**Fixed-wing delivery drone with vertical take-off and landing**

**Who needs it and why**
- We run parcel and medical routes to villages and clinics with poor roads and no runway.
- We build, repair and fly our own equipment. A crew of two brings the aircraft by pickup, puts it together and sends it off.

**What it must do**
- Carry 8 kg of cargo in one box of at least 12 litres.
- Fly 0.7 hours with full cargo, on a route of 50 km.
- Take off and land vertically on short grass or packed earth, touching down at up to 0.4 m/s.

**Limits**
- Take-off mass with cargo: 35 kg at most.
- Span: 3.4 m at most, for our field shelters.
- Taken apart, no piece may be longer than the 1.8 m load bed.
- Structure: 3.8 g at full take-off mass, the usual limit for light aircraft.
- Weather: days of 35 °C, strong sun, showers.

**Handling**
- Cargo and batteries are changed without tools.
- The wings go on and off with one hand tool.
- Ground staff can stop every drive without coming within 0.4 m of a rotor.
- A damaged rotor drive is exchanged in the field as a unit.

**Volume and cost**
- 40 aircraft a year.
- A middle-priced product: cost matters, but a lost aircraft or a missed delivery costs us more than a dearer part.

**Making**
- Our workshop does machining, sheet metal, welding, woodwork, plastics, 3D printing, composites and electronics assembly. Outside firms supply castings, mouldings, extrusions, springs, cut blanks, circuit boards and coatings, besides the usual catalogue parts.

## Design

**What the mass asks of the lift**

I estimate 20.4 kg without cargo, but sheet and printed parts tend to come out heavy, so I size everything for 23 kg, or 31 kg at take-off. That is 304 N.

The first choice is how to hover and cruise. Tilting two rotors forward would save the cruise motor, about 340 g. But each would then need a tilt joint, a lock and an actuator in the path of its lift. I keep separate drives: fixed lift rotors that fold away in cruise, and one propeller in the nose.

Four or six lift rotors? Mine measure 550 mm across and give an estimated 90 N at 5,500 rpm. At the 35 kg limit four of them would hover at 86 N each, which leaves almost nothing for control. Six hover at 57 N, and at 31 kg at 51 N. All six together give 540 N, 1.8 times the weight.

Thrust and torque rise with the square of speed, so hover at 31 kg takes 4,150 rpm and about 1.5 N m. The motor is rated at 2 N m. Full thrust asks 2.7 N m, and the controller's limit is 3.2. The shaft runs in two 698 ball bearings, and there is no gearbox to service.

**A wing with the cargo in its middle**

A tail on booms would be easy to trim, but adds long pieces for the load bed. I choose a tailless wing with a deep, reflexed centre body. The cargo sits near the centre of lift, so the balance moves little when the box is empty. The wing area is about 1.8 m² on a span of 3.0 m. At 26 m/s the lift coefficient is 304 / (414 × 1.8), or 0.41, which is comfortable. Pitch and roll come from two elevons, each with one servo of 2 N m peak. I estimate that the air asks 0.8 N m of it at 35 m/s.

The rotors hang under the wing, so that their wake doesn't strike it. Their tips clear each other by at least 70 mm, and the main feet clear the rear discs by about 50. The price is ground clearance: the rear blades turn only some 110 mm above the ground.

**Where the span comes apart**

A 3 m wing doesn't fit a 1.8 m bed, so the outer panels come off 400 mm from the centre. Each has a 30 × 26 carbon tube that slides 250 mm into the body, with a 12 mm pin ahead of it. One M4 screw from above locks it, and a keyed plug joins the leads.

At 3.8 g, with lift spread by chord, the seam sees 140 N m. If the tube takes it all, its weakest section, at the lock screw's hole, is at about 150 MPa. The hole's edge sees several times that, so the tube's layup must be specified and its strength there worked out. Beyond the tube a 6 mm plywood spar takes over, at about 34 MPa in its deepest notch there if it works alone. Birch plywood is rated at about 30 MPa in compression, so I still have to work out what skins and webs carry, and thicken the spar if that is too little.

**Skins and frames for forty a year**

Each aircraft has eleven thin shells, counting the main hatch, so 440 a year. Laminated sandwich would be lighter and stiffer, but every shell would cost hours of hand work. I vacuum-form them in ASA sheet, 1.6 mm on the body, 1.5 on top of the wings and 1.1 for the rest, then trim on a router. ASA stands sunlight well.

The thin skin wants support. Six plywood webs beside each wing spar cut it into strips about 60 mm wide. The extra 0.4 mm on top of the wings lies outside, so the frames needn't allow for it. Where it meets the lower skin along the leading edge, I sand the step round. The frames are laser-cut plywood, slotted together so that they locate each other before bonding. Most are 3 mm; cargo floor, spar and firewall are 4, 6 and 9.

Fairings, hatch rims, leg sockets and pylons are printed in ASA. Their shapes are curved or hollow, and forty sets don't pay for injection moulds. Where load crosses a print, I turn the part so that the layers run with it.

**Getting rotor thrust into the frame**

A printed pylon could carry the motor, but thrust would then peel its layers and its bond to the skin. So the pylon is a fairing that only steadies the motor's bracket. Inside stands a strut of 6.35 mm aluminium plate, bolted and bonded to a plywood rib that is halved into a bulkhead or the wing spar. The front strut is the worst: 90 N on a lever of 155 mm bends a section of 6.35 × 22.7 mm with 26 MPa.

Each rotor has two carbon blades on hinges, which fly out as it turns and lie back in the airflow. At 5,500 rpm a 30 g blade, with its mass some 110 mm from the axis, pulls with about 1.1 kN. A milled yoke and a tie plate hold both ends of its pin. If each takes half, the 2.28 mm tie plate sees 28 MPa beside its hole.

**Landing**

Two main legs stand behind the centre of mass and a nose leg ahead. The main feet are 50 mm polyurethane buffers. I allow 0.5 m/s: 3.9 J of motion and 4.3 J of weight over an estimated 14 mm make a mean of 580 N. The peak is about twice that, or 3.8 g.

A main leg of 15.9 × 1.6 mm 7075 tube yields at 460 N sideways, with 254 mm from ground to socket. It is meant to bend before its socket breaks, and comes out with one bolt.

**Power and wiring**

Two 12-cell packs of 15 Ah hold 1,332 Wh. They stand beside the cargo, far enough forward to balance the swept wing. Each has its own solid-state switch. A heavy-copper board feeds seven controllers through 60 A fuses and 12 AWG pairs, and the looms pass through holes in the frames.

The stop button sits under the right wing tip and opens both pack switches, past the autopilot.

**Order of work**

The frame is slotted together and fitted out while the body is open, then lowered into the bottom skin over the struts. The upper skin closes it. Wings are built the same way, and pods on the bench. A pod comes off with four side screws and two from below, which are reached with the blades swung aside; its feed is unplugged last. The main hatch hooks in at the front and has two quarter-turn latches.

**Check against the brief**

- Payload: 8 kg met by estimate, with thrust of 1.8 times the weight at 31 kg. Box: met, about 14 litres.
- Flight time and route: to be tested. An estimated mean of 1,300 W for 0.7 h takes 910 Wh and leaves 32%.
- Mass: met by estimate, 28.4 kg, and at the 31 kg I design for. Weigh the first one.
- Span: met, 3.0 m.
- Load bed: met. The longest piece is the body, 1.53 m with the rear blades folded.
- 3.8 g: not shown yet. The struts have margin, at 26 MPa against a yield of about 240; joiner and spar wait for the sums named above. The wing skins are another weak spot. On top, 3.8 g asks 2 MPa and 15 K of sun another 1.8. A 35 °C day adds 15 K more over the 20 °C or so at which the skins are bonded, so 1.8 again: 5.6 in all. I estimate that a skin of 1.1 mm buckles near 4 MPa. So the upper wing skins are 1.5 mm, which lifts buckling with the square of thickness to about 7.4 MPa, 1.3 times what the hot day asks, and adds some 0.4 kg. Losing 13% of the thickness in forming would use that up, so the first skins must be measured, and formed from thicker sheet if need be. A warm wing must be load-tested before any aircraft is released to fly.
- Touchdown at 0.4 m/s: to be tested with real buffers.
- Heat and showers: to be tested. Hatches have gaskets and the belly has drains, but the cooling inlets are open. If water reaches the electronics, they need baffles.
- Cargo and batteries without tools: met, though the cargo box must come out before a pack.
- Wings with one tool: met, one screw each.
- Stop button: met, 496 mm from the nearest rotor disc.
- Rotor drive exchanged as a unit: met.
- Cost: not costed. Parts and working hours for 40 aircraft must be priced before release.

Two trade-offs remain mine: formed sheet is heavier than sandwich, and the low rear rotors need short grass.

design.py (build123d, millimetres) builds the pieces and their assembly, and ends with product, the parts list, where each made piece names the folder of its shop programs. Its other words: bodies: what moves as one, the first standing still; joins: how the copies of a body hold; joints: a tree, each at 0 in the pose drawn; holds_by: the pair that keeps a setting, or hand, or load; loops: pins that close a linkage; cables: drawn only; order: each copy with the way it comes from, and how far; show: about six seconds of the product at work; bends: pressed aside as the other moves; yearly: how many are made in a year; spec: the ratings, loads, sizes and flows of such a product; drives: what moves each axis; tools: tool points with their payload; balances: it walks, flies, swims or balances. Part 1 of 4:

FILE: design.py
"""Six-rotor lift-plus-cruise delivery drone. x forward from the centre of lift, y to the left wing, z up from the floor."""

import math
from bisect import bisect
from functools import cache

from build123d import *


# ---- Outer lines of body and wing: one reflexed section a row, faired by a cubic spline along the span
# y; leading edge x, z; trailing edge x, z; rise above and depth below the chord; crest, % of the chord; nose radius; reflex; trailing edge thickness
LINES = [
    (0, 779, 349, -633, 270, 100, 130, 38, 14.5, 7, 3.3),
    (45, 722, 347, -631, 271, 99, 127, 38, 18, 7, 3.3),
    (110, 624, 338, -624, 272, 97, 115, 36, 21, 7, 3.3),
    (200, 499, 328, -600, 274, 88, 88, 32, 23, 6, 3.3),
    (300, 356, 320, -548, 278, 76, 58, 29, 20, 4, 3.3),
    (400, 218, 313, -492, 281, 63, 40, 29, 15, 1.5, 3.3),
    (500, 118, 307, -458, 283, 52, 31, 29, 12, 0.5, 2.6),
    (620, 38, 301, -462, 284, 43, 26, 30, 10, 0, 2.4),
    (800, -72, 294, -518, 287, 35, 22, 30, 8, 0, 2.4),
    (1050, -222, 286, -601, 294, 27, 18, 30, 6.5, 0, 2.4),
    (1300, -371, 278, -685, 301, 20, 14, 30, 5, 0, 2.4),
    (1400, -431, 277, -719, 304, 17, 13, 31, 4.4, 0, 2.4),
    (1450, -472, 279, -738, 306, 14, 11, 33, 3.4, 0, 2.4),
    (1480, -517, 283, -753, 308, 11, 9, 35, 2.4, 0, 2.4),
    (1500, -574, 289, -765, 309, 7, 7, 37, 1.6, 0, 2.4),
]
BODY_CUTS = [0, 14, 28, 42, 57, 73, 90, 108, 127, 147, 168, 190, 212, 234, 256, 278, 300, 322, 346, 372]  # loft sections
WING_CUTS = [430, 460, 500, 540, 580, 620, 665, 710, 755, 800, 850, 900, 950, 1000, 1050, 1100, 1150, 1200, 1250, 1300, 1338, 1372, 1402, 1428, 1450, 1467, 1481, 1492]
HALF_SPAN, SEAM, SEAM_GAP = 1500, 400, 0.5
BODY_SKIN, WING_SKIN, UPPER_EXTRA = 1.6, 1.1, 0.4  # the upper wing skins are thicker by this, on the outside, against buckling on a hot day
BOND = 0.1  # glue line
NOSE_X, THRUST_Z, SKY = 726, 345, 490  # the nose's opening clears the motor's mount by 2; SKY lies above all
NOSE_STRIP, NOSE_CLEAR = 10, 12  # behind the leading edge: the joining strip ends, and the ribs begin

# ---- Hatches: back, front, right and left edge, corner radius at the back and at the front
MAIN_HATCH = (-142, 294, -178, 178, 50, 85)
SMALL_HATCH = (-366, -218, 70, 264, 25, 25)
HATCH_GAP = 0.8
RIM_OUT, RIM_IN, RIM_FLOOR, RIM_CORNER = 10, 11, 1.3, 28  # bonded width, lip, thickness under the groove, extra radius of the corner gussets
GASKET_FROM, GASKET_TO, GASKET_T, BOSS_SUNK = 2.5, 7.5, 3, 2.3
GROOVES = {MAIN_HATCH: 1.9, SMALL_HATCH: 2.1}  # they squeeze the foam by a third
HATCH_SCREWS = [(x, y) for x in (-351, -233) for y in (86, 248)]
LATCH_X, LATCH_Y, LATCH_D, LATCH_GRIP = -112, 157, 6, 9
LATCH_CAM = [0, 0.3, 0.4, 0.2, -0.3, -0.9, -1.4]  # lift of the stud's cam slot at each 15 degrees, from the detent over the crest to the mouth
LATCH_WIRE, LATCH_EYES, LATCH_ARM, LATCH_DRAW, RETAINER_D = 1.2, 18, 4, 0.3, 9  # the S-spring under the rim
LATCH_SEAL, LATCH_SEAT = 1.5, 1.3  # the rubber washer under its head, free and squeezed
TONGUE_W, TONGUE_L, TONGUE_T = 60, 30, 2.4
STRINGER_Y, STRINGER_BACK, STRINGER_DEPTH, REAR_BEAM_DEPTH = 140, -98, 26, 10  # they press the main hatch on its gasket, and taper aft over the cargo
HATCH_RIB_T, HATCH_RIB_DEPTH = 2.4, 13  # likewise under the small hatches

PLY, FLOOR_T, FIREWALL_T, SLOT_PLAY, WEB = 3, 4, 9, 0.1, 10
FIREWALL_X, FRONT_X, MID_X, MAIN_X, TAIL_X = 675.5, 331.5, 85.5, -160.5, -383.5
PHASE_WAY = (0, THRUST_Z + 37, 20, 10)
KEEL_Y, LONGERON_Y, SHOULDER_Y, ROOT_Y = 46, 193.5, 269.5, SEAM - PLY / 2
FLOOR_Z, FLOOR_TENONS, FLOOR_TAPER, TENON = 218, (100, 60), (100, 65), 30  # its front corners are cut back to follow the belly
SHELF_Z, SHELF_TENONS, SHELF_TENON, FEED_WAY = 245, (-75, 40, 190, 285), 20, (22, 16)  # the packs' shelves; the cruise feed's way under the floor
TRAY_Z, TRAY_Y, TRAY_W, TRAY_TENON = 257, 155, 180, 62
FRAME_TENON_Z, KEEL_TENON_Z, TAIL_TENON_Z = 295, 345, 288
MID_LAP_Z, FRONT_LAP_Z, SHOULDER_LAP_Z = 280, 320, 310
STOP_L, STOP_H, STOP_TENON, STOP_PLAY = 140, 16, 45, 0.5  # ahead of and behind the cargo
STRUT_RIB_T, STRUT_RIB_TAIL, STRUT_RIB_LAPS = 4, 10, {"front": 315, "middle": 280, "rear": 290}  # each strut's rib is halved into a bulkhead or the spar at this height
RIB_YS = [SEAM + PLY / 2, 521.5, 733.5, 796.5, 984.5, 1241.5]
SPAR_ROOT, SPAR_SWEEP, SPAR_LENGTH, SPAR_T = (35, 404), 28.5, 1208, 6
SPAR_LAPS = [28, 12, 9, 9, 9]  # how deep each rib after the root rib sits in the spar
ROOT_DOUBLER_T, JOINER_DOUBLER_T, SPAR_TENON = 9, 6, 36  # at 3.8 g the spar hands 520 N to the wing pin and 800 N to the joiner's end
WEBS = {"Nose": (-58, 2, 325), "First": (68, 2, 1134), "Second": (134, 48, 890), "Third": (198, 2, 663), "Fourth": (268, 2, 449), "Fifth": (340, 2, 225)}  # behind the spar, start, end
WEB_FLANGE, WEB_LAP, SERVO_ROOM = 7, 8, (666, 815, 0, 303)
WEB_WINDOWS = [(8, 124), (143, 250), (260, 360), (385, 437), (456, 549), (558, 651), (670, 802), (824, 944), (962, 1040), (1049, 1125)]
PLUG_Y = 1470  # the tip plugs begin here

# ---- Wing joint
JOINER_X, JOINER_Z, JOINER_D, JOINER_BORE, JOINER_ENGAGED, JOINER_END = -187, 298, 30, 26, 250, 740
SOCKET_D, PIN_X, PIN_Z, PIN_D, PIN_SOCKET_D, TUBE_PLAY = 34, 60, 315, 12, 15, 0.2
LOCK_Y, LOCK_TOP, LOCK_BOTTOM = 383, 324, 269
CONNECTOR_X, CONNECTOR_Z, CONNECTOR_W, CONNECTOR_H, SOCKET_SCREWS, PLUG_SCREWS = -90, 306, 34, 14, 46, 62
CONNECTOR_FACE, CONNECTOR_BACK = -2.4, 13  # from its flange; the face stays 0.6 inside the rib

# ---- Elevons
ELEVON_Y, ELEVON_SLIT, HINGE_X, HINGE_Z, HINGE_SWEEP, ELEVON_THROW, SERVO_THROW = 990, 4, -478, 304.5, 19, 25, (-39, 32)
HINGE_GAP, HINGE_WEDGE, HINGE_TAPE, TAPE_T = 0.7, (13, 8), 10, 0.3  # half gap on top; gap below at root and tip
LINK_Y, SERVO_AHEAD, SERVO_Z, ARM, HORN_BEHIND, HORN_Z, HORN_T = 1045, 78, 291, 33, 26, 258, 3.04
SERVO_L, SERVO_W, SERVO_EARS, SERVO_HOLES, SERVO_UP, SERVO_DOWN, SERVO_AXIS = 40.4, 20, 54.5, (49.5, 10), 10, 26.7, 10.1  # standard servo case
SERVO_SPLINE, ARM_AT, ARM_T, BALL_W, ROD_END, WASHER_T = 5.9, 13, 4, 6, 21, 0.5  # 25-tooth spline; M3 rod ends
SERVO_BAY = (50, 128, -52, 16, 8, 8)  # in the frame of the hinge
SERVO_FRAME_T, SERVO_PLUG, SERVO_PAIR = 2.6, (8, 3), 28
SERVO_COVER_SCREWS = [(57, 9), (121, 9), (57, -45), (121, -45)]

# ---- Lift pods: rotor axis x, y; top of the housing z; sense of the left one (1: anticlockwise from above)
PODS = {"front": (447, 310, 226, -1), "middle": (3, 765, 221, 1), "rear": (-468, 345, 191, -1)}
PARKED = {"middle right": 17}
TOE = 3  # folded, each blade points inward by this angle, and its tip lies over its fellow's
# teardrop sections: height, nose x, tail x, half width
HOUSING = [(-20, 36, -100, 33), (-10, 33, -100, 32.5), (0, 27, -100, 30)]
HOUSING_WALL, SKIRT_Z, SKIRT_X, SKIRT_STEP = 1.6, -48, -17, 0.8
PYLON_FORWARD = [(0, 27, -100, 30), (12, 24, -102, 29), (26, 11, -121, 28), (42, -15, -151, 27), (60, -47, -183, 27), (80, -80, -218, 27), (104, -120, -260, 27)]
PYLON_AFT = [(0, 27, -100, 30), (12, 28, -100, 29), (26, 36, -94, 28), (42, 50, -81, 27), (60, 66, -65, 27), (80, 84, -47, 27), (104, 105, -26, 27)]
PYLON_WALL, CUFF_T, CUFF_LIP, CUFF_WRAP, SEAM_ROOM = 1.5, 2, 1.5, 7, 0.7  # the cuff's lip reaches inward; room for the seam along the wing's leading edge
PAD = (19, 14, 16)  # inside the wall, at each of the pod's screws
CUFFS = {"front": (26, 14, 9), "middle": (29, 12, 7), "rear": (8, 9, 7)}  # the cuff's margin ahead, behind and beside
CUFF_ARCHES = {"front": (310, 52, 16), "middle": (765, 37, 14)}  # its rounded top along the leading edge: y of the middle, half length, height
# An aluminium strut in each pylon takes the rotor's thrust to the frames: 90 N bend it with 26 MPa. Its sizes are from the pod's origin
STRUT_T, STRUT_TOE, STRUT_HEEL, STRUT_TENON, STRUT_WASHER = 6.35, 14, -47, (5.5, 2.8), (12, 1)
STRUTS = {"front": (63, 4, 104, -205), "middle": (58, 4, 99, -155), "rear": (-30, 14, 99, 123)}  # rake aft, height of the heel, top, end of the head
STRUT_KNEE, STRUT_W = 81, 24  # the rear one turns forward inside the wing
STRUT_BOLTS = {"front": [(-155, 72), (-175, 82), (-195, 92)], "middle": [(-112, 63), (-129, 74), (-146, 84)], "rear": [(54, 90), (72, 90), (113, 90)]}
STRUT_HOLES, STRUT_HOLE_D = {"front": range(-58, -135, -19), "middle": range(-58, -95, -17), "rear": range(8, 42, 11)}, 11  # x of the lightening holes
FOOT_SCREWS, FOOT_THREAD, FOOT_DRILL = (-33.5, -42), 9, 12
STRUT_SLOTS, STRUT_SLOT_W = {"front": (-165, -117), "middle": (-138, -74), "rear": (-7, 71)}, 9  # in the lower skin, under the cuff
PYLON_WAYS, WAY_D = {"front": (329, 293), "middle": (-88, 748), "rear": (-425, 328)}, 19  # an XT60 passes each way
FEED_X, FEED_SIDE, PLUG_LEAN, FEED_SLOT, LEAD_HOLE = -55, 10, 30, (21, 32), (-92, 302)  # the feed rises inboard of the strut; the outer wing's leads pass ahead of it
POD_SCREWS = [(-16, 25, 28.4), (-70, 11.5, 14.9)]  # x, outside of the bracket's tab, seat of the head
POD_SCREW_Z, BRACKET_T, BRACKET_R, BRACKET_TAIL, TAB_W, TAB_TOP = 6.5, 3.04, 21, -84, 11, 10.5
CONTROLLER, CONTROLLER_X, CONTROLLER_SCREWS = (36, 16, 32), -65, (-79, -51)  # an 80 A board of 34 x 30 in a finned case
COOLER_X, COOLER, COOLER_T, COOLER_SEAT, COOLER_SCREWS, COOLER_BAY = 430, (112, 50), 2.28, 4, (98, 34), (58, 24)  # the cruise controller's plate in the belly

# ---- Motors and rotors
MOTOR_BASE_D, MOTOR_BASE_T, SHAFT_D, BELL_WALL, BELL_CAP = 44, 8, 8, 4, 6  # the wall is ring, magnets and air gap
LIFT_SIZE, CRUISE_SIZE = (58, 54, 28), (56, 48, 24)  # a motor's diameter and height, and its stack
BEARING_D, BEARING_W, MOTOR_BOLTS, HUB_BOLTS = 19, 6, 30, 20  # 698 bearings; four M4 on a 30 circle, four M3 on a 20 circle
YOKE_T, YOKE_R, BLADE_PIN, BUSH_D, BUSH_L, TIE_T, TIE_W, YOKE_SINK = 6, 15, 20, 7, 8, 2.28, 13, 6.72  # ISO 10642 M3 head
BUSH_BORE, BUSH_PLAY = 4.2, 0.06
# blades: distance from the pin or axis, chord, pitch angle, thickness
LIFT_BLADE = [(3, 14, 0, 6), (14, 21, 3, 6), (28, 42, 12, 5.5), (45, 60, 19, 5), (65, 64, 20, 4.6), (110, 55, 17, 3.6), (170, 40, 12, 2.5), (225, 27, 9.5, 1.6), (255, 15, 8.5, 1.1)]
CRUISE_BLADE = [(10, 17, 80, 15), (28, 20, 60, 13), (50, 28, 43, 9), (90, 37, 29, 7), (140, 39, 20, 5.5), (190, 32, 15, 4), (232, 22, 12, 2.8), (254, 11, 11, 1.6)]
PROPELLER_HUB, PROPELLER_T, PROPELLER_ANGLE = 36, 18, -3
PLATE_T, MOUNT_BOLTS, BACKPLATE_D, BACKPLATE_T, BACKPLATE_CHAMFER = 3.04, 64, 74.8, 4, 1.2
BACKPLATE_VENT, VENT_CIRCLE, VENT_COUNT = 8, 42, 12  # one lies over each vent of the bell, whichever way round the plate is screwed on
SPINNER = [(40, 0), (34.5, 20), (26, 40), (15, 60), (6, 73), (0, 77)]  # radius, length
SPINNER_WALL, SPINNER_BOLTS, SPINNER_SEAT = 1.8, 58, 14

# ---- Fins: x, height of the free edge, half thickness
UPPER_FIN = [(-634, 457, 1.2), (-620, 459, 3), (-600, 461, 5.2), (-575, 462, 7), (-545, 458, 8.4), (-508, 444, 9), (-454, 413, 8.8), (-420, 396, 8.2), (-390, 385, 7.6), (-350, 375, 6.6)]
FIN_FILLET = [UPPER_FIN[-1], (-318, 369, 5.6), (-280, 361, 4), (-253, 354, 2)]  # bonded to the fin, which would outgrow the printer in one piece
LOWER_FIN = [(-631, 59, 1.2), (-620, 57, 2.8), (-600, 55, 5.2), (-575, 56, 7), (-545, 66, 8.4), (-508, 96, 9), (-470, 138, 8.6), (-430, 180, 7), (-395, 207, 4.8), (-365, 215, 2)]
FIN_PINS, FIN_PIN_D, FIN_PIN_ZS, FIN_PIN_TOP = (-470, -555), 10, (190, 52), 360  # the rear pin goes on down as the tail skid, which touches at 6 degrees nose-up
FIN_WALL, FIN_RIB_PITCH, FIN_LEAD_IN, SKID_CAP = 1.3, 42, 0.7, (14, 18, 6)  # the cap: diameter, length, sole
GNSS_X, GNSS_Y, GNSS_Z, GNSS_D = -448, 130, 268, 50  # its compass lies 200 from the power leads

# ---- Legs
# A main leg yields at 460 N sideways, and the three take 1 m/s of drift; on their cushions 0.5 m/s of sink makes 3.8 g in 14 of stroke
LEG_D, LEG_WALL, LEG_TOP, MAIN_LEG_Y = 15.875, 1.6, 320, (LONGERON_Y + SHOULDER_Y) / 2
NOSE_FOOT, MAIN_FOOT, FOOT_FLANGE, FOOT_STUD = (20, 14), (50, 50), 2, 16  # diameter, height
FAIRING, FAIRING_WALL = [(14, 10, -16, 9.7), (170, 15, -16, 10), (294, 21, -15, 10.5)], 1.3
LEG_SOCKET_REACH, LEG_SOCKET_TAIL, LEG_SOCKET_WALL, LEG_SOCKET_TOP = 24, 17, 3.4, 324
MAIN_SOCKET_SOLE, MAIN_SOCKET_TAPER, NOSE_SOCKET_HUB = 8, 5, 5  # a main socket is stoutest at its mouth; the short nose socket has a thicker wall round the leg
NOSE_SOCKET_Z, MAIN_SOCKET_Z, LEG_BOLT_Z, LEG_WASHER_T = 285, 254, 306, 0.8
TEE_HOLE, NUT_PLATE = 5.5, (16, 1, 7)  # for an M4 tee nut; a nut plate's base, its thickness and the height
INSERT_HOLES = {3: 4, 4: 5.6}  # for heat-set inserts, by thread

# ---- Equipment
BATTERY, BATTERY_X, BATTERY_STRAPS, PACK_LEAD_Z = (300, 40, 132), 165, (120, 250), 335  # one stands against each longeron
CARGO_BOX, CARGO_X, BOX_WALL, BOX_CORNER, CARGO_STRAPS, STRAP_W, STRAP_T = (390, 300, 138), 72, 3, 35, (-30, 185), 20, 1.2  # it fills the hatch's opening
QS10, QS10_PITCH, QS10_DEPTH, QS10_PLUG, XT60, XT60_PITCH, XT60_PAIR = (36, 16), 18, 12, 30, (15.6, 8.1), 7.2, 32  # QS10 and Amass XT60
PLUG_GRIP = 0.06  # interference of a plug in its socket
POWER_SWITCH, POWER_SWITCH_X, POWER_SWITCH_SCREWS, POWER_SWITCH_LUG = (80, 34, 22), -68, 94, 3
PACK_LEAD_D = 8.3  # 6 AWG
TERMINAL, TERMINAL_PITCH, TERMINAL_HOLE = (13, 7), 2.54, 1.5  # width, height; sixteen press-fit pins
LUG, LUG_BARREL = (12, 2), (9, 11, 27)  # the palm: width, thickness; the barrel: diameter, from, to
XH4, XH8, XH_PAIR, GH8, GH_DEPTH, GH_PLUG = (12.4, 5.8), (22.4, 5.8), 10, (11.5, 4.2), 3, 8  # JST XH and GH
BOARD, BOARD_X, BOARD_T, BOARD_CORNER, STANDOFF = (110, 170), -291, 2, 4, 8
BOARD_HOLES = [(50, -80), (-50, -80), (38, 64), (-48, 58)]  # all under the right hatch's opening; the board fits one way only
FEEDS, FEED_Y = {"front left": (4, 1), "front right": (4, -1), "middle left": (-16, 1), "middle right": (-16, -1), "rear left": (-36, 1), "rear right": (-36, -1), "cruise": (24, 1)}, 70  # x, edge
INLETS, INLET_X, OUTLETS, OUTLET_X, SIGNALS = (32, 15, 1.5, -15.5), 46, {"left servo rail": 40, "right servo rail": 20, "backup": 0, "main": -32}, -49, (46, 52)
AUTOPILOT, AUTOPILOT_X, LUG_T, DAMPERS, DAMPER_H, DAMPER_THREAD = (94, 44, 16), -292, 3, (103, 32), 8, 3.5
# The autopilot has a socket for each lead: x, y
PORTS = {"left servo rail": (-39, -14), "right servo rail": (-27, -14), "backup": (-27, 0), "main": (-39, 0), "satellite": (-39, 14), "telemetry": (-27, 14),
         "signals": (27, -14), "rangefinder": (39, -14), "receiver": (27, 0), "right servo": (39, 0), "airspeed": (27, 14), "left servo": (39, 14)}
HEADERS, HEADER_DEPTH, HEADER_PLUG = ("left servo rail", "right servo rail", "left servo", "right servo"), 9, 14  # these sockets have three pins at 2.54 pitch; the others are JST GH
RADIO_X, RADIO_Y, RECEIVER_Y = -270, 215, 92
RANGEFINDER, RANGEFINDER_D = (-255, 40), 24.5
TIP_FITTING, TIP_FITTING_D, PITOT_REACH = (-462, 1380), 12, 115  # under the left wing tip the airspeed probe, under the right one the stop button; 500 outside the nearest rotor
VENTS = [(600, 22), (600, -22), (-420, 110), (-420, -110)]
VENT = (44, 12)
DRAINS, DRAIN_D = (340, 96, 75, -170), 4  # at the lowest point of each bay

PODS_ALL = [(f"{name} {side}", x, y * way, z, sense * way) for name, (x, y, z, sense) in PODS.items() for side, way in (("left", 1), ("right", -1))]
MOTOR_Z = -HOUSING_WALL - BRACKET_T
LIFT_H, CRUISE_H = LIFT_SIZE[1], CRUISE_SIZE[1]
YOKE_Z = MOTOR_Z - LIFT_H - YOKE_T
FIREWALL_FRONT, FIREWALL_BACK = FIREWALL_X + FIREWALL_T / 2, FIREWALL_X - FIREWALL_T / 2
FLOOR_TOP, SHELF_TOP, TRAY_TOP = FLOOR_Z + FLOOR_T, SHELF_Z + FLOOR_T, TRAY_Z + PLY
BAY_HALF = LONGERON_Y - PLY / 2
BATTERY_Y = BAY_HALF - BATTERY[1] / 2
BASE = (Align.CENTER, Align.CENTER, Align.MIN)
HANG = (Align.CENTER, Align.CENTER, Align.MAX)


# ======================================================================== The faired surface
@cache
def fairing_curves():
    """The rows of both sides, and the second derivatives of the spline through each column."""
    rows = [(-r[0], *r[1:]) for r in LINES[:0:-1]] + LINES
    bend = [[0.0] * len(r) for r in rows]
    for _ in range(40):
        for i, (a, b, c) in enumerate(zip(rows, rows[1:], rows[2:]), 1):
            g, h = b[0] - a[0], c[0] - b[0]
            bend[i] = [(6 * ((r - q) / h - (q - p) / g) - g * m - h * n) / (2 * (g + h)) for p, q, r, m, n in zip(a, b, c, bend[i - 1], bend[i + 1])]
        bend[0], bend[-1] = bend[1], bend[-2]
    return rows, bend


@cache
def station(y):
    """The row of LINES at any y."""
    rows, bend = fairing_curves()
    i = min(max(bisect([r[0] for r in rows], y) - 1, 0), len(rows) - 2)
    h = rows[i + 1][0] - rows[i][0]
    b = (y - rows[i][0]) / h
    a = 1 - b
    return [a * p + b * q + ((a**3 - a) * m + (b**3 - b) * n) * h * h / 6 for p, q, m, n in zip(rows[i], rows[i + 1], bend[i], bend[i + 1])][1:]


def contour(y, u):
    """x and z on the section at y. u is 0 at the leading edge, 1 at the trailing edge on top and -1 below."""
    x0, z0, x1, z1, rise, sink, crest, nose, reflex, edge = station(y)
    s, p, t, chord = u * u, crest / 100, rise if u > 0 else sink, x0 - x1
    w = s * (1 - p) / (s * (1 - p) + p * (1 - s))
    q, blunt = 4 * w * (1 - w), nose * p * chord / (2 * t * t * (1 - p))
    half = t * math.copysign(math.sqrt(abs(q * (q + blunt * (1 - q) * (1 - w) ** 2))), q) + s * edge / 2
    return x0 - chord * s, z0 + (z1 - z0) * s - 12 * reflex * s**4 * (1 - s) + math.copysign(1, u) * half


def slopes(y, u):
    """The outward normal (not of unit length), and how x and z change along the span."""
    (xa, za), (xb, zb), (xc, zc), (xd, zd) = contour(y, u + 1e-4), contour(y, u - 1e-4), contour(y + 0.5, u), contour(y - 0.5, u)
    run = math.hypot(xa - xb, za - zb)
    nx, nz, dx, dz = (za - zb) / run, (xb - xa) / run, xc - xd, zc - zd
    return nx, -(nx * dx + nz * dz), nz, dx, dz


def surface(y, u, depth=0.0):
    """The point of the section at y that lies depth under the outer face."""
    x, z = contour(y, u)
    if not depth:
        return x, y, z
    nx, ny, nz, dx, dz = slopes(y, u)
    k = depth / math.hypot(1, ny)
    return x - k * (nx - ny * dx), y, z - k * (nz - ny * dz)


@cache
def around(x, y, side, depth=0.0):
    """The u at which the upper (side 1) or lower (-1) face passes x."""
    low, high = 0.0, 1.06
    for _ in range(24):
        u = (low + high) / 2
        low, high = (u, high) if surface(y, side * u, depth)[0] > x else (low, u)
    return side * u


def height(x, y, side, depth=0.0):
    return surface(y, around(x, y, side, depth), depth)[2]


def skin(y):
    return BODY_SKIN if abs(y) <= SEAM else WING_SKIN


def spot(x, y, side):
    """A place on the outer face, with z along its outward normal and x forward."""
    u = around(x, y, side)
    normal = Vector(slopes(y, u)[:3]).normalized()
    return Location(Plane(surface(y, u), x_dir=Vector(1, 0, 0) - normal * normal.X, z_dir=normal))


def steps(a, b, count):
    return [a + (b - a) * k / count for k in range(count + 1)]


def faired(rows, count):
    """Rows at even steps of the first column, on curves that pass through the given ones without overshoot."""
    rates = [[(q - p) / (b[0] - a[0]) for p, q in zip(a, b)] for a, b in zip(rows, rows[1:])]
    slope = [rates[0], *([2 * p * q / (p + q) if p * q > 0 else 0 for p, q in zip(a, b)] for a, b in zip(rates, rates[1:])), rates[-1]]
    for s in steps(rows[0][0], rows[-1][0], count):
        k = min(bisect([r[0] for r in rows], s), len(rows) - 1) - 1
        h = rows[k + 1][0] - rows[k][0]
        t = (s - rows[k][0]) / h
        yield [(1 - t) ** 2 * ((1 + 2 * t) * a + t * h * p) + t * t * ((3 - 2 * t) * b + (t - 1) * h * q) for a, b, p, q in zip(rows[k], rows[k + 1], slope[k], slope[k + 1])]


def curve(points):
    return Edge.make_spline(points, parameters=list(range(len(points))))


def closed(edge, *corners):
    """The edge, closed by straight lines from its end through the corners to its start."""
    points = [edge @ 1, *corners, edge @ 0]
    return Wire([edge, *(Edge.make_line(a, b) for a, b in zip(points, points[1:]))])


def arc(y, side, depth, front=None, back=None, count=20):
    """The face at that depth, from x = front to x = back (numbers or functions of y; None: the wing's own edges)."""
    front, back = (f(y) if callable(f) else f for f in (front, back))
    start = 0.0 * side if front is None else around(front, y, side, depth)
    end = around(station(y)[2] if back is None else back, y, side, depth)
    return curve([surface(y, u, depth) for u in steps(start, end, count)])


def between(a, b):
    return Wire([a, Edge.make_line(a @ 1, b @ 1), b, Edge.make_line(b @ 0, a @ 0)])


def layer(ys, side, outer, inner, front=None, back=None, count=20):
    """The solid between two depths under one face, lofted through the sections at ys."""
    return Solid.make_loft([between(arc(y, side, outer, front, back, count), arc(y, side, inner, front, back, count)) for y in ys])


def filling(ys, front, back):
    """The solid that fills the room between the skins."""
    return Solid.make_loft([between(*(arc(y, side, skin(y) + BOND, front, back, 12) for side in (1, -1))) for y in ys])


def other(place):
    """The same place on the right side."""
    plane = Plane(place)
    origin, x_dir, z_dir = (Vector(v.X, -v.Y, v.Z) for v in (plane.origin, plane.x_dir, plane.z_dir))
    return Location(Plane(origin, x_dir=x_dir, z_dir=z_dir))


def both(*places):
    return [*places, *map(other, places)]


def right_hand(piece):
    with BuildPart() as twin:
        add(mirror(piece, Plane.XZ, mode=Mode.PRIVATE))
    return twin.part


def square(diameter):
    """Four places on a bolt circle, at 45 degrees to the axes."""
    reach = diameter / math.sqrt(8)
    return [Pos(a * reach, b * reach) for a in (1, -1) for b in (1, -1)]


def grid(length, width):
    return [Pos(a * length / 2, b * width / 2) for a in (1, -1) for b in (1, -1)]


def opening(shape, inset=0.0, gusset=0.0):
    """The plan of a hatch, drawn in by inset; gusset widens its corner radii."""
    back, front, right, left, back_r, front_r = shape
    with BuildSketch() as plan:
        with Locations(((back + front) / 2, (right + left) / 2)):
            Rectangle(front - back - 2 * inset, left - right - 2 * inset)
        corners = plan.vertices().group_by(Axis.X)
        fillet(corners[0], back_r - inset + gusset)
        fillet(plan.vertices().group_by(Axis.X)[-1], front_r - inset + gusset * (front_r == back_r))
    return plan.sketch


def prism(plan):
    """The plan, standing up through the whole aircraft."""
    return Solid.extrude(plan.faces()[0], (0, 0, SKY))


def ring(shape, outer, inner, gusset=0.0):
    return prism(opening(shape, outer) - opening(shape, inner, gusset))


def under(shape, outer, inner):
    """A layer of the upper face, larger than that hatch."""
    back, front, right, left = shape[:4]
    margin = RIM_OUT + 6
    return layer(steps(right - margin, left + margin, round((left - right) / 22)), 1, outer, inner, front + margin, back - margin, 10)


def teardrop(z, nose, tail, half, edge=1.0, crest=0.26):
    """A level streamlined section with a blunt tail."""
    def point(u):
        s = u * u
        wide = half * math.sqrt(1 - (1 - s / crest) ** 2) if s < crest else edge + (half - edge) * (1 - ((s - crest) / (1 - crest)) ** 2.3)
        return nose - (nose - tail) * s, math.copysign(wide, u), z
    return closed(curve([point(u) for u in steps(-1, 1, 20)]))


# ======================================================================== Places
BODY_YS = [-SEAM, *(-y for y in BODY_CUTS[:0:-1]), *BODY_CUTS, SEAM]
WING_YS = [SEAM + SEAM_GAP, *WING_CUTS, HALF_SPAN]
ELEVON_YS = [ELEVON_Y, *(y for y in WING_YS if y > ELEVON_Y + 20)]


def hinge_x(y):
    return HINGE_X - (y - ELEVON_Y) * math.tan(math.radians(HINGE_SWEEP))


def spar_x(y):
    return SPAR_ROOT[0] - (y - SPAR_ROOT[1]) * math.tan(math.radians(SPAR_SWEEP))


def wedge_x(y):
    """The front edge of the elevon's lower skin."""
    return hinge_x(y) - HINGE_WEDGE[0] - (HINGE_WEDGE[1] - HINGE_WEDGE[0]) * (y - ELEVON_Y) / (HALF_SPAN - ELEVON_Y)


def lengthwise(y):
    return Pos(0, y, 0)


def crosswise(x):
    return Pos(x, 0, 0) * Rot(0, 0, 90)


def bay_spot(n, a):
    """The place on the lower face below a point of the linkage's frame."""
    point = (LINKAGE * Pos(n, a)).position
    return spot(point.X, point.Y, -1)


LINKAGE = Pos(hinge_x(LINK_Y), LINK_Y, 0) * Rot(0, 0, HINGE_SWEEP)  # x square to the hinge, y along it
SPAR = Pos(*SPAR_ROOT, 0) * Rot(0, 0, 90 + SPAR_SWEEP)
REAR_SPAR = LINKAGE * Pos(HINGE_TAPE + 1 + PLY / 2, 0) * Rot(0, 0, 90)
ELEVON_SPAR = LINKAGE * Pos(-HINGE_WEDGE[0] - 1 - PLY / 2, 0) * Rot(0, 0, 90)
HORN = LINKAGE * Pos(0, -HORN_T / 2)
SERVO = LINKAGE * Location(Plane((SERVO_AHEAD, -ARM_AT - ARM_T, SERVO_Z), x_dir=(-1, 0, 0), z_dir=(0, 1, 0)))
ARM_BALL, HORN_BALL = (LINKAGE * Pos(n, WASHER_T + BALL_W / 2, z) for n, z in ((SERVO_AHEAD, SERVO_Z - ARM), (-HORN_BEHIND, HORN_Z)))
SERVO_SCREWS = [SERVO * Pos(SERVO_AXIS - SERVO_L / 2, 0, 2.5) * p for p in grid(*SERVO_HOLES)]
LATCH = spot(LATCH_X, LATCH_Y, 1) * Rot(0, 0, 125)  # x toward the corner
CRUISE = Pos(FIREWALL_FRONT + PLATE_T, 0, THRUST_Z) * Rot(0, 90, 0)
PROPELLER = CRUISE * Pos(0, 0, CRUISE_H) * Rot(0, 0, PROPELLER_ANGLE)
LEGS = [Pos(FIREWALL_BACK - LEG_SOCKET_REACH, 0, 0), *both(Pos(MAIN_X + PLY / 2 + LEG_SOCKET_REACH, MAIN_LEG_Y, 0))]
LEG_SOCKETS = [LEGS[0], *(leg * Rot(0, 0, 180) for leg in LEGS[1:])]
TRAY_X = (MAIN_X + TAIL_X) / 2
BOARD_AT = Pos(BOARD_X, -TRAY_Y, TRAY_TOP + STANDOFF)
AUTOPILOT_AT = Pos(AUTOPILOT_X, TRAY_Y, TRAY_TOP + DAMPER_H)
COOLER_AT = spot(COOLER_X, 0, -1) * Pos(0, 0, COOLER_SEAT)
CRUISE_CONTROLLER = COOLER_AT * Pos(-CONTROLLER_X, 0)
POWER_SWITCHES = both(Pos(POWER_SWITCH_X, BATTERY_Y, SHELF_TOP))
STRINGER_FRONT = MAIN_HATCH[1] - RIM_IN - TONGUE_L - BOND - PLY
PACK_SOCKET = Location(Plane((QS10_DEPTH - BATTERY[0] / 2, 0, PACK_LEAD_Z - SHELF_TOP), x_dir=(0, 1, 0), z_dir=(-1, 0, 0)))
RANGEFINDER_AT, PITOT_AT = spot(*RANGEFINDER, -1), spot(*TIP_FITTING, -1)
STOP_BUTTON_AT = other(PITOT_AT)
FLIP = Rot(180, 0, 0)
SIDEWAYS = Rot(-90, 0, 0)  # z toward +y


def in_line(a, b, distance):
    """A place on the straight from a to b, with z along it and x level."""
    way = (Vector(b) - Vector(a)).normalized()
    return Location(Plane(Vector(a) + way * distance, x_dir=way.cross(Vector(0, 0, 1)), z_dir=way))


def pod_at(name):
    return Pos(*PODS[name][:3])


def strut_rib_y(name):
    """The rib lies against the strut's outboard face."""
    return PODS[name][1] + (STRUT_T + STRUT_RIB_T) / 2


def strut_bolts(name):
    """Where each bolt's washer lies on the rib; z looks outboard."""
    return [pod_at(name) * Pos(x, STRUT_T / 2 + STRUT_RIB_T, z) * SIDEWAYS for x, z in STRUT_BOLTS[name]]


def strut_slots(*names):
    """The plan of the slots that these struts of the left side ask of a lower skin."""
    with BuildSketch() as plan:
        for name in names:
            (x, y, *_), (back, front) = PODS[name], STRUT_SLOTS[name]
            with Locations((x + (back + front) / 2, y)):
                RectangleRounded(front - back, STRUT_SLOT_W, 4.2)
    return plan.sketch


def pylon_way(name):
    return spot(*PYLON_WAYS[name], -1)


def pod_plug(name):
    """It stands over the feed's slot, and leans the way that the pylon does."""
    return pod_at(name) * Pos(FEED_X + 5, -FEED_SIDE, 12) * Rot(0, -math.copysign(PLUG_LEAN, STRUTS[name][0]), 0)


def skin_holes(*names):
    """The place and diameter of each feed's hole in a lower skin."""
    return [(pylon_way(name), WAY_D) for name in names]


def belly_holes():
    holes = skin_holes("front", "rear")
    return [*holes, *((other(p), d) for p, d in holes), (RANGEFINDER_AT, RANGEFINDER_D)]


def wing_holes():
    return [*skin_holes("middle"), (PITOT_AT, TIP_FITTING_D + 0.2)]


# ======================================================================== Skins
def back_openings():
    with BuildSketch() as plan:
        add(opening(MAIN_HATCH))
        add(opening(SMALL_HATCH))
        add(mirror(opening(SMALL_HATCH), Plane.XZ, mode=Mode.PRIVATE))
        with Locations((JOINER_X, LOCK_Y), (JOINER_X, -LOCK_Y)):
            Circle(4.2)
        with Locations(*((x, 0) for x in FIN_PINS)):
            Circle(FIN_PIN_D / 2 + 0.2)
    return plan.sketch


def belly_openings():
    """Legs, struts, fin pins, drains, the cruise controller, and the inlets and outlets of cooling air"""
    _, nose, tail, half = FAIRING[-1]
    with BuildSketch() as plan:
        with Locations(*(leg * Pos((nose + tail) / 2, 0) for leg in LEGS)):
            SlotOverall(nose - tail + 2, 2 * half + 1)
        add(strut_slots("front", "rear"))
        add(mirror(strut_slots("front", "rear"), Plane.XZ, mode=Mode.PRIVATE))
        with Locations(*VENTS):
            SlotOverall(*VENT)
        with Locations((COOLER_X, 0)):
            RectangleRounded(*COOLER_BAY, 5)
        with Locations(*((x, 0) for x in DRAINS)):
            Circle(DRAIN_D / 2)
        with Locations(*((x, 0) for x in FIN_PINS)):
            Circle(FIN_PIN_D / 2 + 0.2)
    return plan.sketch


def body_skin(side, openings, holes=()):
    with BuildPart() as shell:
        add(layer(BODY_YS, side, 0, BODY_SKIN))
        with Locations((NOSE_X, 0, THRUST_Z)):
            Box(200, 200, 200, align=(Align.MIN, Align.CENTER, Align.CENTER), mode=Mode.SUBTRACT)
        extrude(openings, amount=SKY, dir=(0, 0, 1), mode=Mode.SUBTRACT)
        if holes:
            add([p * Solid.make_cylinder(d / 2, 18, Plane.XY.offset(-10)) for p, d in holes], mode=Mode.SUBTRACT)
    return shell.part


def make_upper_body_skin():
    return body_skin(1, back_openings())


def make_lower_body_skin():
    return body_skin(-1, belly_openings(), belly_holes())


def elevon_notch():
    root, tip = ELEVON_Y - ELEVON_SLIT, HALF_SPAN + 40
    with BuildSketch() as plan:
        Polygon((hinge_x(root) + HINGE_GAP, root), (hinge_x(tip) + HINGE_GAP, tip), (-900, tip), (-900, root), align=None)
        fillet(plan.vertices().sort_by(Axis.X)[-1], 4.5)
    return plan.sketch


def wing_skin(side):
    with BuildPart() as shell:
        add(layer(WING_YS, side, -UPPER_EXTRA if side > 0 else 0, WING_SKIN))
        add(prism(elevon_notch()), mode=Mode.SUBTRACT)
        if side < 0:
            add([prism(LINKAGE * opening(SERVO_BAY)), prism(strut_slots("middle"))], mode=Mode.SUBTRACT)
            add([p * Solid.make_cylinder(d / 2, 12, Plane.XY.offset(-6)) for p, d in wing_holes()], mode=Mode.SUBTRACT)
    return shell.part


@cache
def make_left_upper_wing_skin():
    return wing_skin(1)


@cache
def make_left_lower_wing_skin():
    return wing_skin(-1)


def make_right_upper_wing_skin():
    return right_hand(make_left_upper_wing_skin())


def make_right_lower_wing_skin():
    return right_hand(make_left_lower_wing_skin())


def elevon_front(side):
    return (lambda y: hinge_x(y) - HINGE_GAP) if side > 0 else wedge_x


def horn_slot():
    with BuildSketch() as plan:
        with Locations(HORN * Pos(-HORN_BEHIND - 6, 0)):
            SlotOverall(28, HORN_T + 0.36)
    return plan.sketch


def elevon_skin(side):
    with BuildPart() as shell:
        add(layer(ELEVON_YS, side, 0, WING_SKIN, elevon_front(side), count=6))
        if side < 0:
            add(prism(horn_slot()), mode=Mode.SUBTRACT)
    return shell.part


@cache
def make_left_upper_elevon_skin():
    return elevon_skin(1)


@cache
def make_left_lower_elevon_skin():
    return elevon_skin(-1)


def make_right_upper_elevon_skin():
    return right_hand(make_left_upper_elevon_skin())


def make_right_lower_elevon_skin():
    return right_hand(make_left_lower_elevon_skin())


PLUG_YS = steps(PLUG_Y, HALF_SPAN, 5)


@cache
def make_left_wing_tip():
    with BuildPart() as plug:
        add(filling(PLUG_YS, lambda y: surface(y, 0.07, WING_SKIN + BOND)[0], lambda y: hinge_x(y) + HINGE_GAP))
        with Locations((hinge_x(PLUG_Y) + 52, PLUG_Y + 13, 0)):  # lightening holes
            with GridLocations(22, 0, 4, 1):
                Box(14, 14, SKY, rotation=(0, 0, 45), align=BASE, mode=Mode.SUBTRACT)
    return plug.part


def make_right_wing_tip():
    return right_hand(make_left_wing_tip())


@cache
def make_left_elevon_tip():
    with BuildPart() as plug:
        add(filling(PLUG_YS, wedge_x, lambda y: station(y)[2] + 24))
    return plug.part


def make_right_elevon_tip():
    return right_hand(make_left_elevon_tip())


@cache
def make_left_hinge_tape():
    with BuildPart() as tape:
        add(layer(steps(ELEVON_Y + 10, PLUG_Y - 10, 12), 1, WING_SKIN + 0.05, WING_SKIN + 0.05 + TAPE_T, lambda y: hinge_x(y) + HINGE_TAPE, lambda y: hinge_x(y) - HINGE_TAPE, 3))
    return tape.part


def make_right_hinge_tape():
    return right_hand(make_left_hinge_tape())


def nose_strip(ys):
    """Laid up in the lower skin, where it stands proud as a joggle; it aligns the upper skin and backs the seam"""
    def face(y, depth):
        return curve([surface(y, u, depth) for u in steps(*(around(station(y)[0] - NOSE_STRIP, y, side, depth) for side in (-1, 1)), 12)])
    with BuildPart() as strip:
        add(Solid.make_loft([between(face(y, skin(y) + BOND), face(y, skin(y) + BOND + TAPE_T)) for y in ys]))
    return strip.part


@cache
def make_left_body_strip():
    return nose_strip([*(y for y in BODY_CUTS if y > KEEL_Y), SEAM])


@cache
def make_left_wing_strip():
    return nose_strip([y for y in WING_YS if y < PLUG_Y - 30])


def make_right_body_strip():
    return right_hand(make_left_body_strip())


def make_right_wing_strip():
    return right_hand(make_left_wing_strip())


# ======================================================================== Hatches
def latch_holes():
    return [(place, LATCH_D + 0.3) for place in both(LATCH)]


def make_main_hatch():
    with BuildPart() as hatch:
        add(under(MAIN_HATCH, 0, BODY_SKIN))
        add(prism(opening(MAIN_HATCH, HATCH_GAP)), mode=Mode.INTERSECT)
        for place, d in latch_holes():
            with Locations(place):
                Cylinder(d / 2, 10, mode=Mode.SUBTRACT)
    return hatch.part


def make_hatch_tongue():
    """Bonded under the hatch; hooks under the front of the rim"""
    lip, ys = MAIN_HATCH[1] - RIM_IN, steps(-TONGUE_W / 2, TONGUE_W / 2, 4)
    top, hook = BODY_SKIN + BOND, BODY_SKIN + BOND + GROOVES[MAIN_HATCH] + RIM_FLOOR + 0.4
    with BuildPart() as tongue:
        add(layer(ys, 1, top, hook + TONGUE_T, lip + 7, lip - TONGUE_L, 4))
        add(layer(steps(-TONGUE_W, TONGUE_W, 8), 1, 0, hook, lip + 12, lip - 1, 4), mode=Mode.SUBTRACT)
    return tongue.part


def batten(place, start, end, depth, first_depth=None):
    """An upright strip of plywood, bonded under the main hatch; it may start shallower, and is at full depth by its middle"""
    tops = [(s, limits(place, s)[1]) for s in steps(start, end, 12)]
    drops = [depth - (depth - (first_depth or depth)) * max(1 - 2 * t, 0) ** 2 for t in steps(0, 1, 12)]
    with BuildPart() as strip:
        with BuildSketch(Plane.XZ):
            add(Face(between(Edge.make_spline([(s, z - drop) for (s, z), drop in zip(tops, drops)]), Edge.make_spline(tops))))
        extrude(amount=PLY / 2, both=True)
    return strip.part


def make_hatch_stringer():
    return batten(lengthwise(STRINGER_Y), STRINGER_BACK, STRINGER_FRONT, STRINGER_DEPTH, REAR_BEAM_DEPTH)


def make_front_hatch_beam():
    return batten(crosswise(STRINGER_FRONT + PLY / 2), -STRINGER_Y - PLY / 2, STRINGER_Y + PLY / 2, STRINGER_DEPTH)


def make_rear_hatch_beam():
    return batten(crosswise(STRINGER_BACK - PLY / 2), -STRINGER_Y - PLY / 2, STRINGER_Y + PLY / 2, REAR_BEAM_DEPTH)


def rim(shape):
    top, deep = BODY_SKIN + BOND, GROOVES[shape]
    groove = under(shape, 0, top + deep).faces().sort_by(SortBy.AREA)[-2] & ring(shape, GASKET_FROM - 0.5, GASKET_TO + 0.5)
    with BuildPart() as frame:
        add(under(shape, top, top + deep + RIM_FLOOR))
        add(ring(shape, -RIM_OUT, RIM_IN, RIM_CORNER), mode=Mode.INTERSECT)
        add(Solid.thicken(groove, -top - deep), mode=Mode.SUBTRACT)
    return frame.part


SPRING_DEPTH = LATCH_GRIP + LATCH_DRAW
SPRING_EYES = [Pos(0, way * LATCH_EYES / 2, -SPRING_DEPTH) for way in (1, -1)]


@cache
def main_rim():
    return rim(MAIN_HATCH)


def rim_quarter(way):
    """The left half of the main rim ahead of (1) or behind (-1) its middle."""
    with BuildPart() as quarter:
        add(main_rim())
        with Locations(((MAIN_HATCH[0] + MAIN_HATCH[1]) / 2 + way * BOND / 2, BOND / 2, 0)):
            Box(400, 400, SKY, align=(Align.MIN if way > 0 else Align.MAX, Align.MIN, Align.MIN), mode=Mode.INTERSECT)
        if way < 0:
            with Locations(LATCH):
                Cylinder(RETAINER_D / 2 + 0.5, 20, mode=Mode.SUBTRACT)
            with Locations(*(LATCH * eye * Pos(0, 0, LATCH_WIRE / 2) for eye in SPRING_EYES)):  # the spring's posts
                Cylinder(3.6, SPRING_DEPTH - LATCH_WIRE / 2 - BODY_SKIN - BOND - BOSS_SUNK, align=BASE)
                Cylinder(1.15, 6.1, align=BASE, mode=Mode.SUBTRACT)
    return quarter.part


@cache
def make_front_left_rim():
    return rim_quarter(1)


@cache
def make_rear_left_rim():
    return rim_quarter(-1)


def make_front_right_rim():
    return right_hand(make_front_left_rim())


def make_rear_right_rim():
    return right_hand(make_rear_left_rim())


def gasket(shape):
    floor = BODY_SKIN + BOND + GROOVES[shape] - 0.03
    with BuildPart() as strip:
        add(under(shape, floor - GASKET_T, floor))
        add(ring(shape, GASKET_FROM, GASKET_TO), mode=Mode.INTERSECT)
    return strip.part


def make_main_gasket():
    return gasket(MAIN_HATCH)


@cache
def make_left_gasket():
    return gasket(SMALL_HATCH)


def make_right_gasket():
    return right_hand(make_left_gasket())


def hatch_screws():
    return [spot(x, y, 1) for x, y in HATCH_SCREWS]


@cache
def make_left_hatch():
    with BuildPart() as hatch:
        add(under(SMALL_HATCH, 0, BODY_SKIN + BOND - 0.02))
        add(prism(opening(SMALL_HATCH, HATCH_GAP)), mode=Mode.INTERSECT)
        rib = opening(SMALL_HATCH, RIM_IN + 1, RIM_CORNER) - opening(SMALL_HATCH, RIM_IN + 1 + HATCH_RIB_T, RIM_CORNER)
        add(under(SMALL_HATCH, BODY_SKIN / 2, HATCH_RIB_DEPTH) & prism(rib))
        with Locations(*hatch_screws()):
            Cylinder(1.7, 10, mode=Mode.SUBTRACT)
    return hatch.part


def make_right_hatch():
    return right_hand(make_left_hatch())


@cache
def make_left_hatch_rim():
    with BuildPart() as frame:
        add(rim(SMALL_HATCH))
        with Locations(*(p * Pos(0, 0, -BODY_SKIN - BOND - BOSS_SUNK) for p in hatch_screws())):
            Cylinder(4.5, 4.5, align=HANG)
            Cylinder(2, 20, mode=Mode.SUBTRACT)  # M3 heat-set inserts
    return frame.part


def make_right_hatch_rim():
    return right_hand(make_left_hatch_rim())

def make_latch():
    """Quarter-turn stud with a wing head. Its two cam slots draw the spring up over a crest, and let it drop into a detent."""
    end, slot = LATCH_GRIP + 3.2, LATCH_WIRE + 0.1
    with BuildPart() as stud:
        with Locations((0, 0, LATCH_SEAT)):
            Cylinder(7, 1.6, align=BASE)
            Cylinder(LATCH_D / 2, LATCH_SEAT + end, align=HANG)
        chamfer(stud.edges().sort_by(Axis.Z)[0], 0.4)
        with BuildSketch(Plane.XY.offset(LATCH_SEAT)):
            SlotOverall(16, 3.4, rotation=55)
        extrude(amount=6)
        fillet(stud.edges().group_by(Axis.Z)[-1], 1)
        with Locations((0, 0, -end)):
            Cylinder(1.8, 6, align=BASE, mode=Mode.SUBTRACT)
        for k, lift in enumerate(LATCH_CAM):
            mouth = k == len(LATCH_CAM) - 1
            floor, roof = -end - 1 if mouth else lift - LATCH_GRIP - LATCH_WIRE / 2, 1.3 - LATCH_GRIP
            with BuildSketch(Plane.YZ.rotated((0, 0, -15 * k))):
                with Locations((0, (floor + roof) / 2)):
                    SlotOverall(roof - floor, slot + 0.3 * mouth, rotation=90)
            extrude(amount=LATCH_D, both=True, mode=Mode.SUBTRACT)
    return stud.part


def make_latch_spring():
    """S-spring with two eyes; the stud draws on its straight middle"""
    eye, bend, ring = LATCH_EYES / 2, LATCH_EYES / 4, 1.5 + LATCH_WIRE / 2
    with BuildPart() as spring:
        with BuildLine() as wire:
            Line((ring, eye), (LATCH_ARM, eye))
            ThreePointArc((LATCH_ARM, eye), (LATCH_ARM + bend, bend), (LATCH_ARM, 0))
            Line((LATCH_ARM, 0), (-LATCH_ARM, 0))
            ThreePointArc((-LATCH_ARM, 0), (-LATCH_ARM - bend, -bend), (-LATCH_ARM, -eye))
            Line((-LATCH_ARM, -eye), (-ring, -eye))
        with BuildSketch(Plane.YZ.offset(ring)):
            with Locations((eye, 0)):
                Circle(LATCH_WIRE / 2 - 0.01)
        sweep(path=wire.line)
        with Locations((0, eye), (0, -eye)):
            Torus(ring, LATCH_WIRE / 2)
    return spring.part


def make_latch_retainer():
    """Keeps the stud in the hatch, which it then lifts"""
    return plain_washer(LATCH_D - 0.04, RETAINER_D, 0.5)


def make_latch_washer():
    """Seals the stud's hole"""
    return plain_washer(LATCH_D, 14, LATCH_SEAL)


# ======================================================================== Frames
def limits(place, s, thick=PLY):
    """Bottom and top of an upright plate at s along it, a glue line short of the skins."""
    faces = [(place * Pos(s, side * thick / 2)).position for side in (1, -1)]
    return max(height(p.X, p.Y, -1, skin(p.Y) + BOND) for p in faces), min(height(p.X, p.Y, 1, skin(p.Y) + BOND) for p in faces)


def web_outline(place, start, end, thick):
    places = [start + (end - start) * (1 - math.cos(t)) / 2 for t in steps(0, math.pi, 44)]
    edges = [limits(place, s, thick) for s in places]
    return Face(between(*(Edge.make_spline([(s, z[k]) for s, z in zip(places, edges)]) for k in (0, 1))))


def window(place, start, end, low=0, high=SKY, web=WEB):
    """A lightening hole that leaves a web along both skins."""
    ends = [(s, max(bottom + web, low), min(top - web, high)) for s in (start, end) for bottom, top in [limits(place, s)]]
    (a, a0, a1), (b, b0, b1) = ends
    with BuildSketch() as hole:
        Polygon((a, a0), (b, b0), (b, b1), (a, a1), align=None)
        fillet(hole.vertices(), min(14, int(0.4 * min(a1 - a0, b1 - b0, b - a))))
    return hole.sketch


def mortise(s, z, wide, high):
    return s - (wide + SLOT_PLAY) / 2, s + (wide + SLOT_PLAY) / 2, z - (high + SLOT_PLAY) / 2, z + (high + SLOT_PLAY) / 2


def lap(s, z0, z1, wide=PLY):
    return s - (wide + SLOT_PLAY) / 2, s + (wide + SLOT_PLAY) / 2, z0, z1


def tenon(s, way, z, high=TENON, long=PLY):
    return *sorted((s - way * 5, s + way * long)), z - high / 2, z + high / 2


def paired(*boxes):
    """These features of a bulkhead's left half, and the same on its right."""
    return [*boxes, *((-b[1], -b[0], *b[2:]) for b in boxes)]


def plate(place, start, end, thick=PLY, windows=(), cuts=(), tenons=(), holes=(), web=WEB):
    """An upright frame along x that fills the section between the skins. cuts, tenons: s0, s1, z0, z1; holes: s, z, diameter."""
    with BuildPart() as frame:
        with BuildSketch(Plane.XZ):
            add(web_outline(place, start, end, thick))
            for boxes, mode in ((tenons, Mode.ADD), (cuts, Mode.SUBTRACT)):
                for s0, s1, z0, z1 in boxes:
                    with Locations((s0, z0)):
                        Rectangle(s1 - s0, z1 - z0, align=Align.MIN, mode=mode)
            for hole in windows:
                add(window(place, *hole, web=web), mode=Mode.SUBTRACT)
            for s, z, d in holes:
                with Locations((s, z)):
                    Circle(d / 2, mode=Mode.SUBTRACT)
        extrude(amount=thick / 2, both=True)
    return frame.part


ROOT_IN = ROOT_Y - PLY / 2
FLOOR_MID, SHELF_MID, TRAY_MID = FLOOR_Z + FLOOR_T / 2, SHELF_Z + FLOOR_T / 2, TRAY_Z + PLY / 2
TRAY_MORTISES = [mortise(TRAY_Y + way * TRAY_TENON, TRAY_MID, 20, PLY) for way in (1, -1)]


FIREWALL_HOLES = [*((p.position.X, THRUST_Z + p.position.Y, TEE_HOLE) for p in square(MOUNT_BOLTS)), (0, LEG_BOLT_Z, TEE_HOLE)]


def make_firewall():
    return plate(crosswise(FIREWALL_X), -62, 62, FIREWALL_T, cuts=[mortise(*PHASE_WAY), *paired(mortise(KEEL_Y + 10, KEEL_TENON_Z, PLY + 20, 20))], holes=[(0, THRUST_Z, 39), *FIREWALL_HOLES])


def make_nose_keel():
    start = FRONT_X + PLY / 2
    return plate(lengthwise(KEEL_Y), start, FIREWALL_BACK, windows=[(350, 425), (440, 520), (535, 620)],
                 tenons=[tenon(start, -1, KEEL_TENON_Z), tenon(FIREWALL_BACK, 1, KEEL_TENON_Z, 20, FIREWALL_T)])


def make_front_bulkhead():
    """The cruise feed passes through its low window, and a long key for the nose leg's bolt through the one above."""
    half = SHOULDER_Y - PLY / 2
    return plate(crosswise(FRONT_X), -half, half, windows=[(-32, 32, 252), (-32, 32, 0, 238), *paired((60, 178, 252), (208, 254))],
                 cuts=paired(lap(LONGERON_Y, FRONT_LAP_Z, SKY), mortise(KEEL_Y, KEEL_TENON_Z, PLY, TENON), mortise(FLOOR_TENONS[1], FLOOR_MID, TENON, FLOOR_T)))


def make_middle_bulkhead():
    """Between the longerons it is only a bearer for the floor and the shelves."""
    step, (way_w, way_h) = BAY_HALF - BATTERY[1], FEED_WAY
    return plate(crosswise(MID_X), -ROOT_IN, ROOT_IN, windows=paired((208, 256), (280, 304), (328, 380)), tenons=paired(tenon(ROOT_IN, 1, PIN_Z)),
                 cuts=[(-step, step, FLOOR_Z, SKY), (-BAY_HALF, BAY_HALF, SHELF_Z, SKY), lap(0, FLOOR_Z - way_h, SKY, way_w),
                       *paired(lap(LONGERON_Y, MID_LAP_Z, SKY), lap(SHOULDER_Y, SHOULDER_LAP_Z, SKY), lap(strut_rib_y("front"), 0, STRUT_RIB_LAPS["front"], STRUT_RIB_T))])


def make_main_bulkhead():
    return plate(crosswise(MAIN_X), -ROOT_IN, ROOT_IN, windows=[(-70, 70, 0, 245), (-84, 84, 258), *paired((100, 185, 258), (282, 314), (322, 342))],
                 cuts=paired(*TRAY_MORTISES, mortise(FLOOR_TENONS[0], FLOOR_MID, TENON, FLOOR_T), *(mortise(y, FRAME_TENON_Z, PLY, TENON) for y in (LONGERON_Y, SHOULDER_Y))),
                 tenons=paired(tenon(ROOT_IN, 1, FRAME_TENON_Z)), web=11)


def make_tail_bulkhead():
    """The satellite receiver is reached through its third window, from the left hatch. Each rear strut and its rib share a slot."""
    slot = lap(PODS["rear"][1] + STRUT_RIB_T / 2, 0, STRUT_RIB_LAPS["rear"], STRUT_T + STRUT_RIB_T)
    return plate(crosswise(TAIL_X), -ROOT_IN, ROOT_IN, windows=paired((22, 82, 270), (22, 110, 0, 251), (94, 180, 268), (194, 300, 270), (312, 335)),
                 cuts=paired(*TRAY_MORTISES, slot), tenons=paired(tenon(ROOT_IN, 1, TAIL_TENON_Z, 12)), web=8)


def strut_rib(name, back, front, slot, windows=(), holes=()):
    """Bolted and bonded to a strut, and bonded to both skins. slot: x and width of its half lap."""
    bolts = [(p.position.X, p.position.Z, 4.3) for p in strut_bolts(name)]
    return plate(lengthwise(strut_rib_y(name)), back, front, STRUT_RIB_T, windows, [lap(slot[0], STRUT_RIB_LAPS[name], SKY, slot[1])], holes=[*bolts, *holes], web=11)


def make_front_strut_rib():
    """Carries a front rotor's thrust to the middle bulkhead."""
    return strut_rib("front", MID_X - PLY / 2 - STRUT_RIB_TAIL, round(station(strut_rib_y("front"))[0]) - NOSE_CLEAR - 3, (MID_X, PLY), [(100, 162), (172, 236)])


def make_middle_strut_rib():
    """Hooks under the spar; the servo's and the wing tip's leads pass through its nose."""
    y = strut_rib_y("middle")
    x, wide = spar_x(y), skew_lap(STRUT_RIB_T, SPAR_T)
    return strut_rib("middle", round(x - wide / 2) - STRUT_RIB_TAIL, round(station(y)[0]) - NOSE_CLEAR, (x, wide), holes=[(*LEAD_HOLE, 16)])


def make_rear_strut_rib():
    """Carries a rear rotor's thrust through the tail bulkhead to the spar socket."""
    return strut_rib("rear", round(station(strut_rib_y("rear"))[2]) + 30, MAIN_X - PLY / 2, (TAIL_X, PLY), [(-336, -286), (-274, -216)], [(JOINER_X, JOINER_Z, SOCKET_D + BOND)])


def make_longeron():
    """Each pack's straps pass through it, over the pack and under the shelf."""
    start, pack_top = MAIN_X + PLY / 2, SHELF_TOP + BATTERY[2]
    slots = [mortise(x, z, STRAP_W + 4, 3) for x in BATTERY_STRAPS for z in (SHELF_Z - 1.5, pack_top + 1.5)]
    return plate(lengthwise(LONGERON_Y), start, 488, windows=[(-114, -45, 260), (-30, 70, 260), (102, 200, 260, pack_top - 13), (215, 315, 260, pack_top - 13), (348, 445)],
                 cuts=[lap(MID_X, 0, MID_LAP_Z), lap(FRONT_X, 0, FRONT_LAP_Z), *slots, *(mortise(x, SHELF_MID, SHELF_TENON, FLOOR_T) for x in SHELF_TENONS)],
                 tenons=[tenon(start, -1, FRAME_TENON_Z)], holes=[(start + LEG_SOCKET_REACH, LEG_BOLT_Z, 4.3)])


def make_shoulder_rib():
    start = MAIN_X + PLY / 2
    return plate(lengthwise(SHOULDER_Y), start, 388, windows=[(-114, -60), (-45, 36), (102, 185), (200, 275), (288, 360)],
                 cuts=[lap(MID_X, 0, SHOULDER_LAP_Z)], tenons=[tenon(start, -1, FRAME_TENON_Z)], holes=[(PIN_X, PIN_Z, PIN_SOCKET_D + BOND), (start + LEG_SOCKET_REACH, LEG_BOLT_Z, TEE_HOLE)])


CONNECTOR_CUT = mortise(CONNECTOR_X, CONNECTOR_Z, CONNECTOR_W + 0.3, CONNECTOR_H + 0.3)


def connector_holes(own, facing):
    """For the screws of a rib's own connector, and for the screw heads of the one that it faces."""
    return [(CONNECTOR_X + way * pitch / 2, CONNECTOR_Z, d) for pitch, d in ((own, 3.4), (facing, 6.4)) for way in (1, -1)]


def make_body_root_rib():
    return plate(lengthwise(ROOT_Y), -455, round(station(SEAM)[0]) - NOSE_CLEAR, windows=[(-360, -300), (-286, -228), (-48, 36), (100, 180)],
                 cuts=[CONNECTOR_CUT, mortise(MID_X, PIN_Z, PLY, TENON), mortise(MAIN_X, FRAME_TENON_Z, PLY, TENON), mortise(TAIL_X, TAIL_TENON_Z, PLY, 12)],
                 holes=[(JOINER_X, JOINER_Z, SOCKET_D + BOND), (PIN_X, PIN_Z, PIN_SOCKET_D + BOND), *connector_holes(SOCKET_SCREWS, PLUG_SCREWS)])
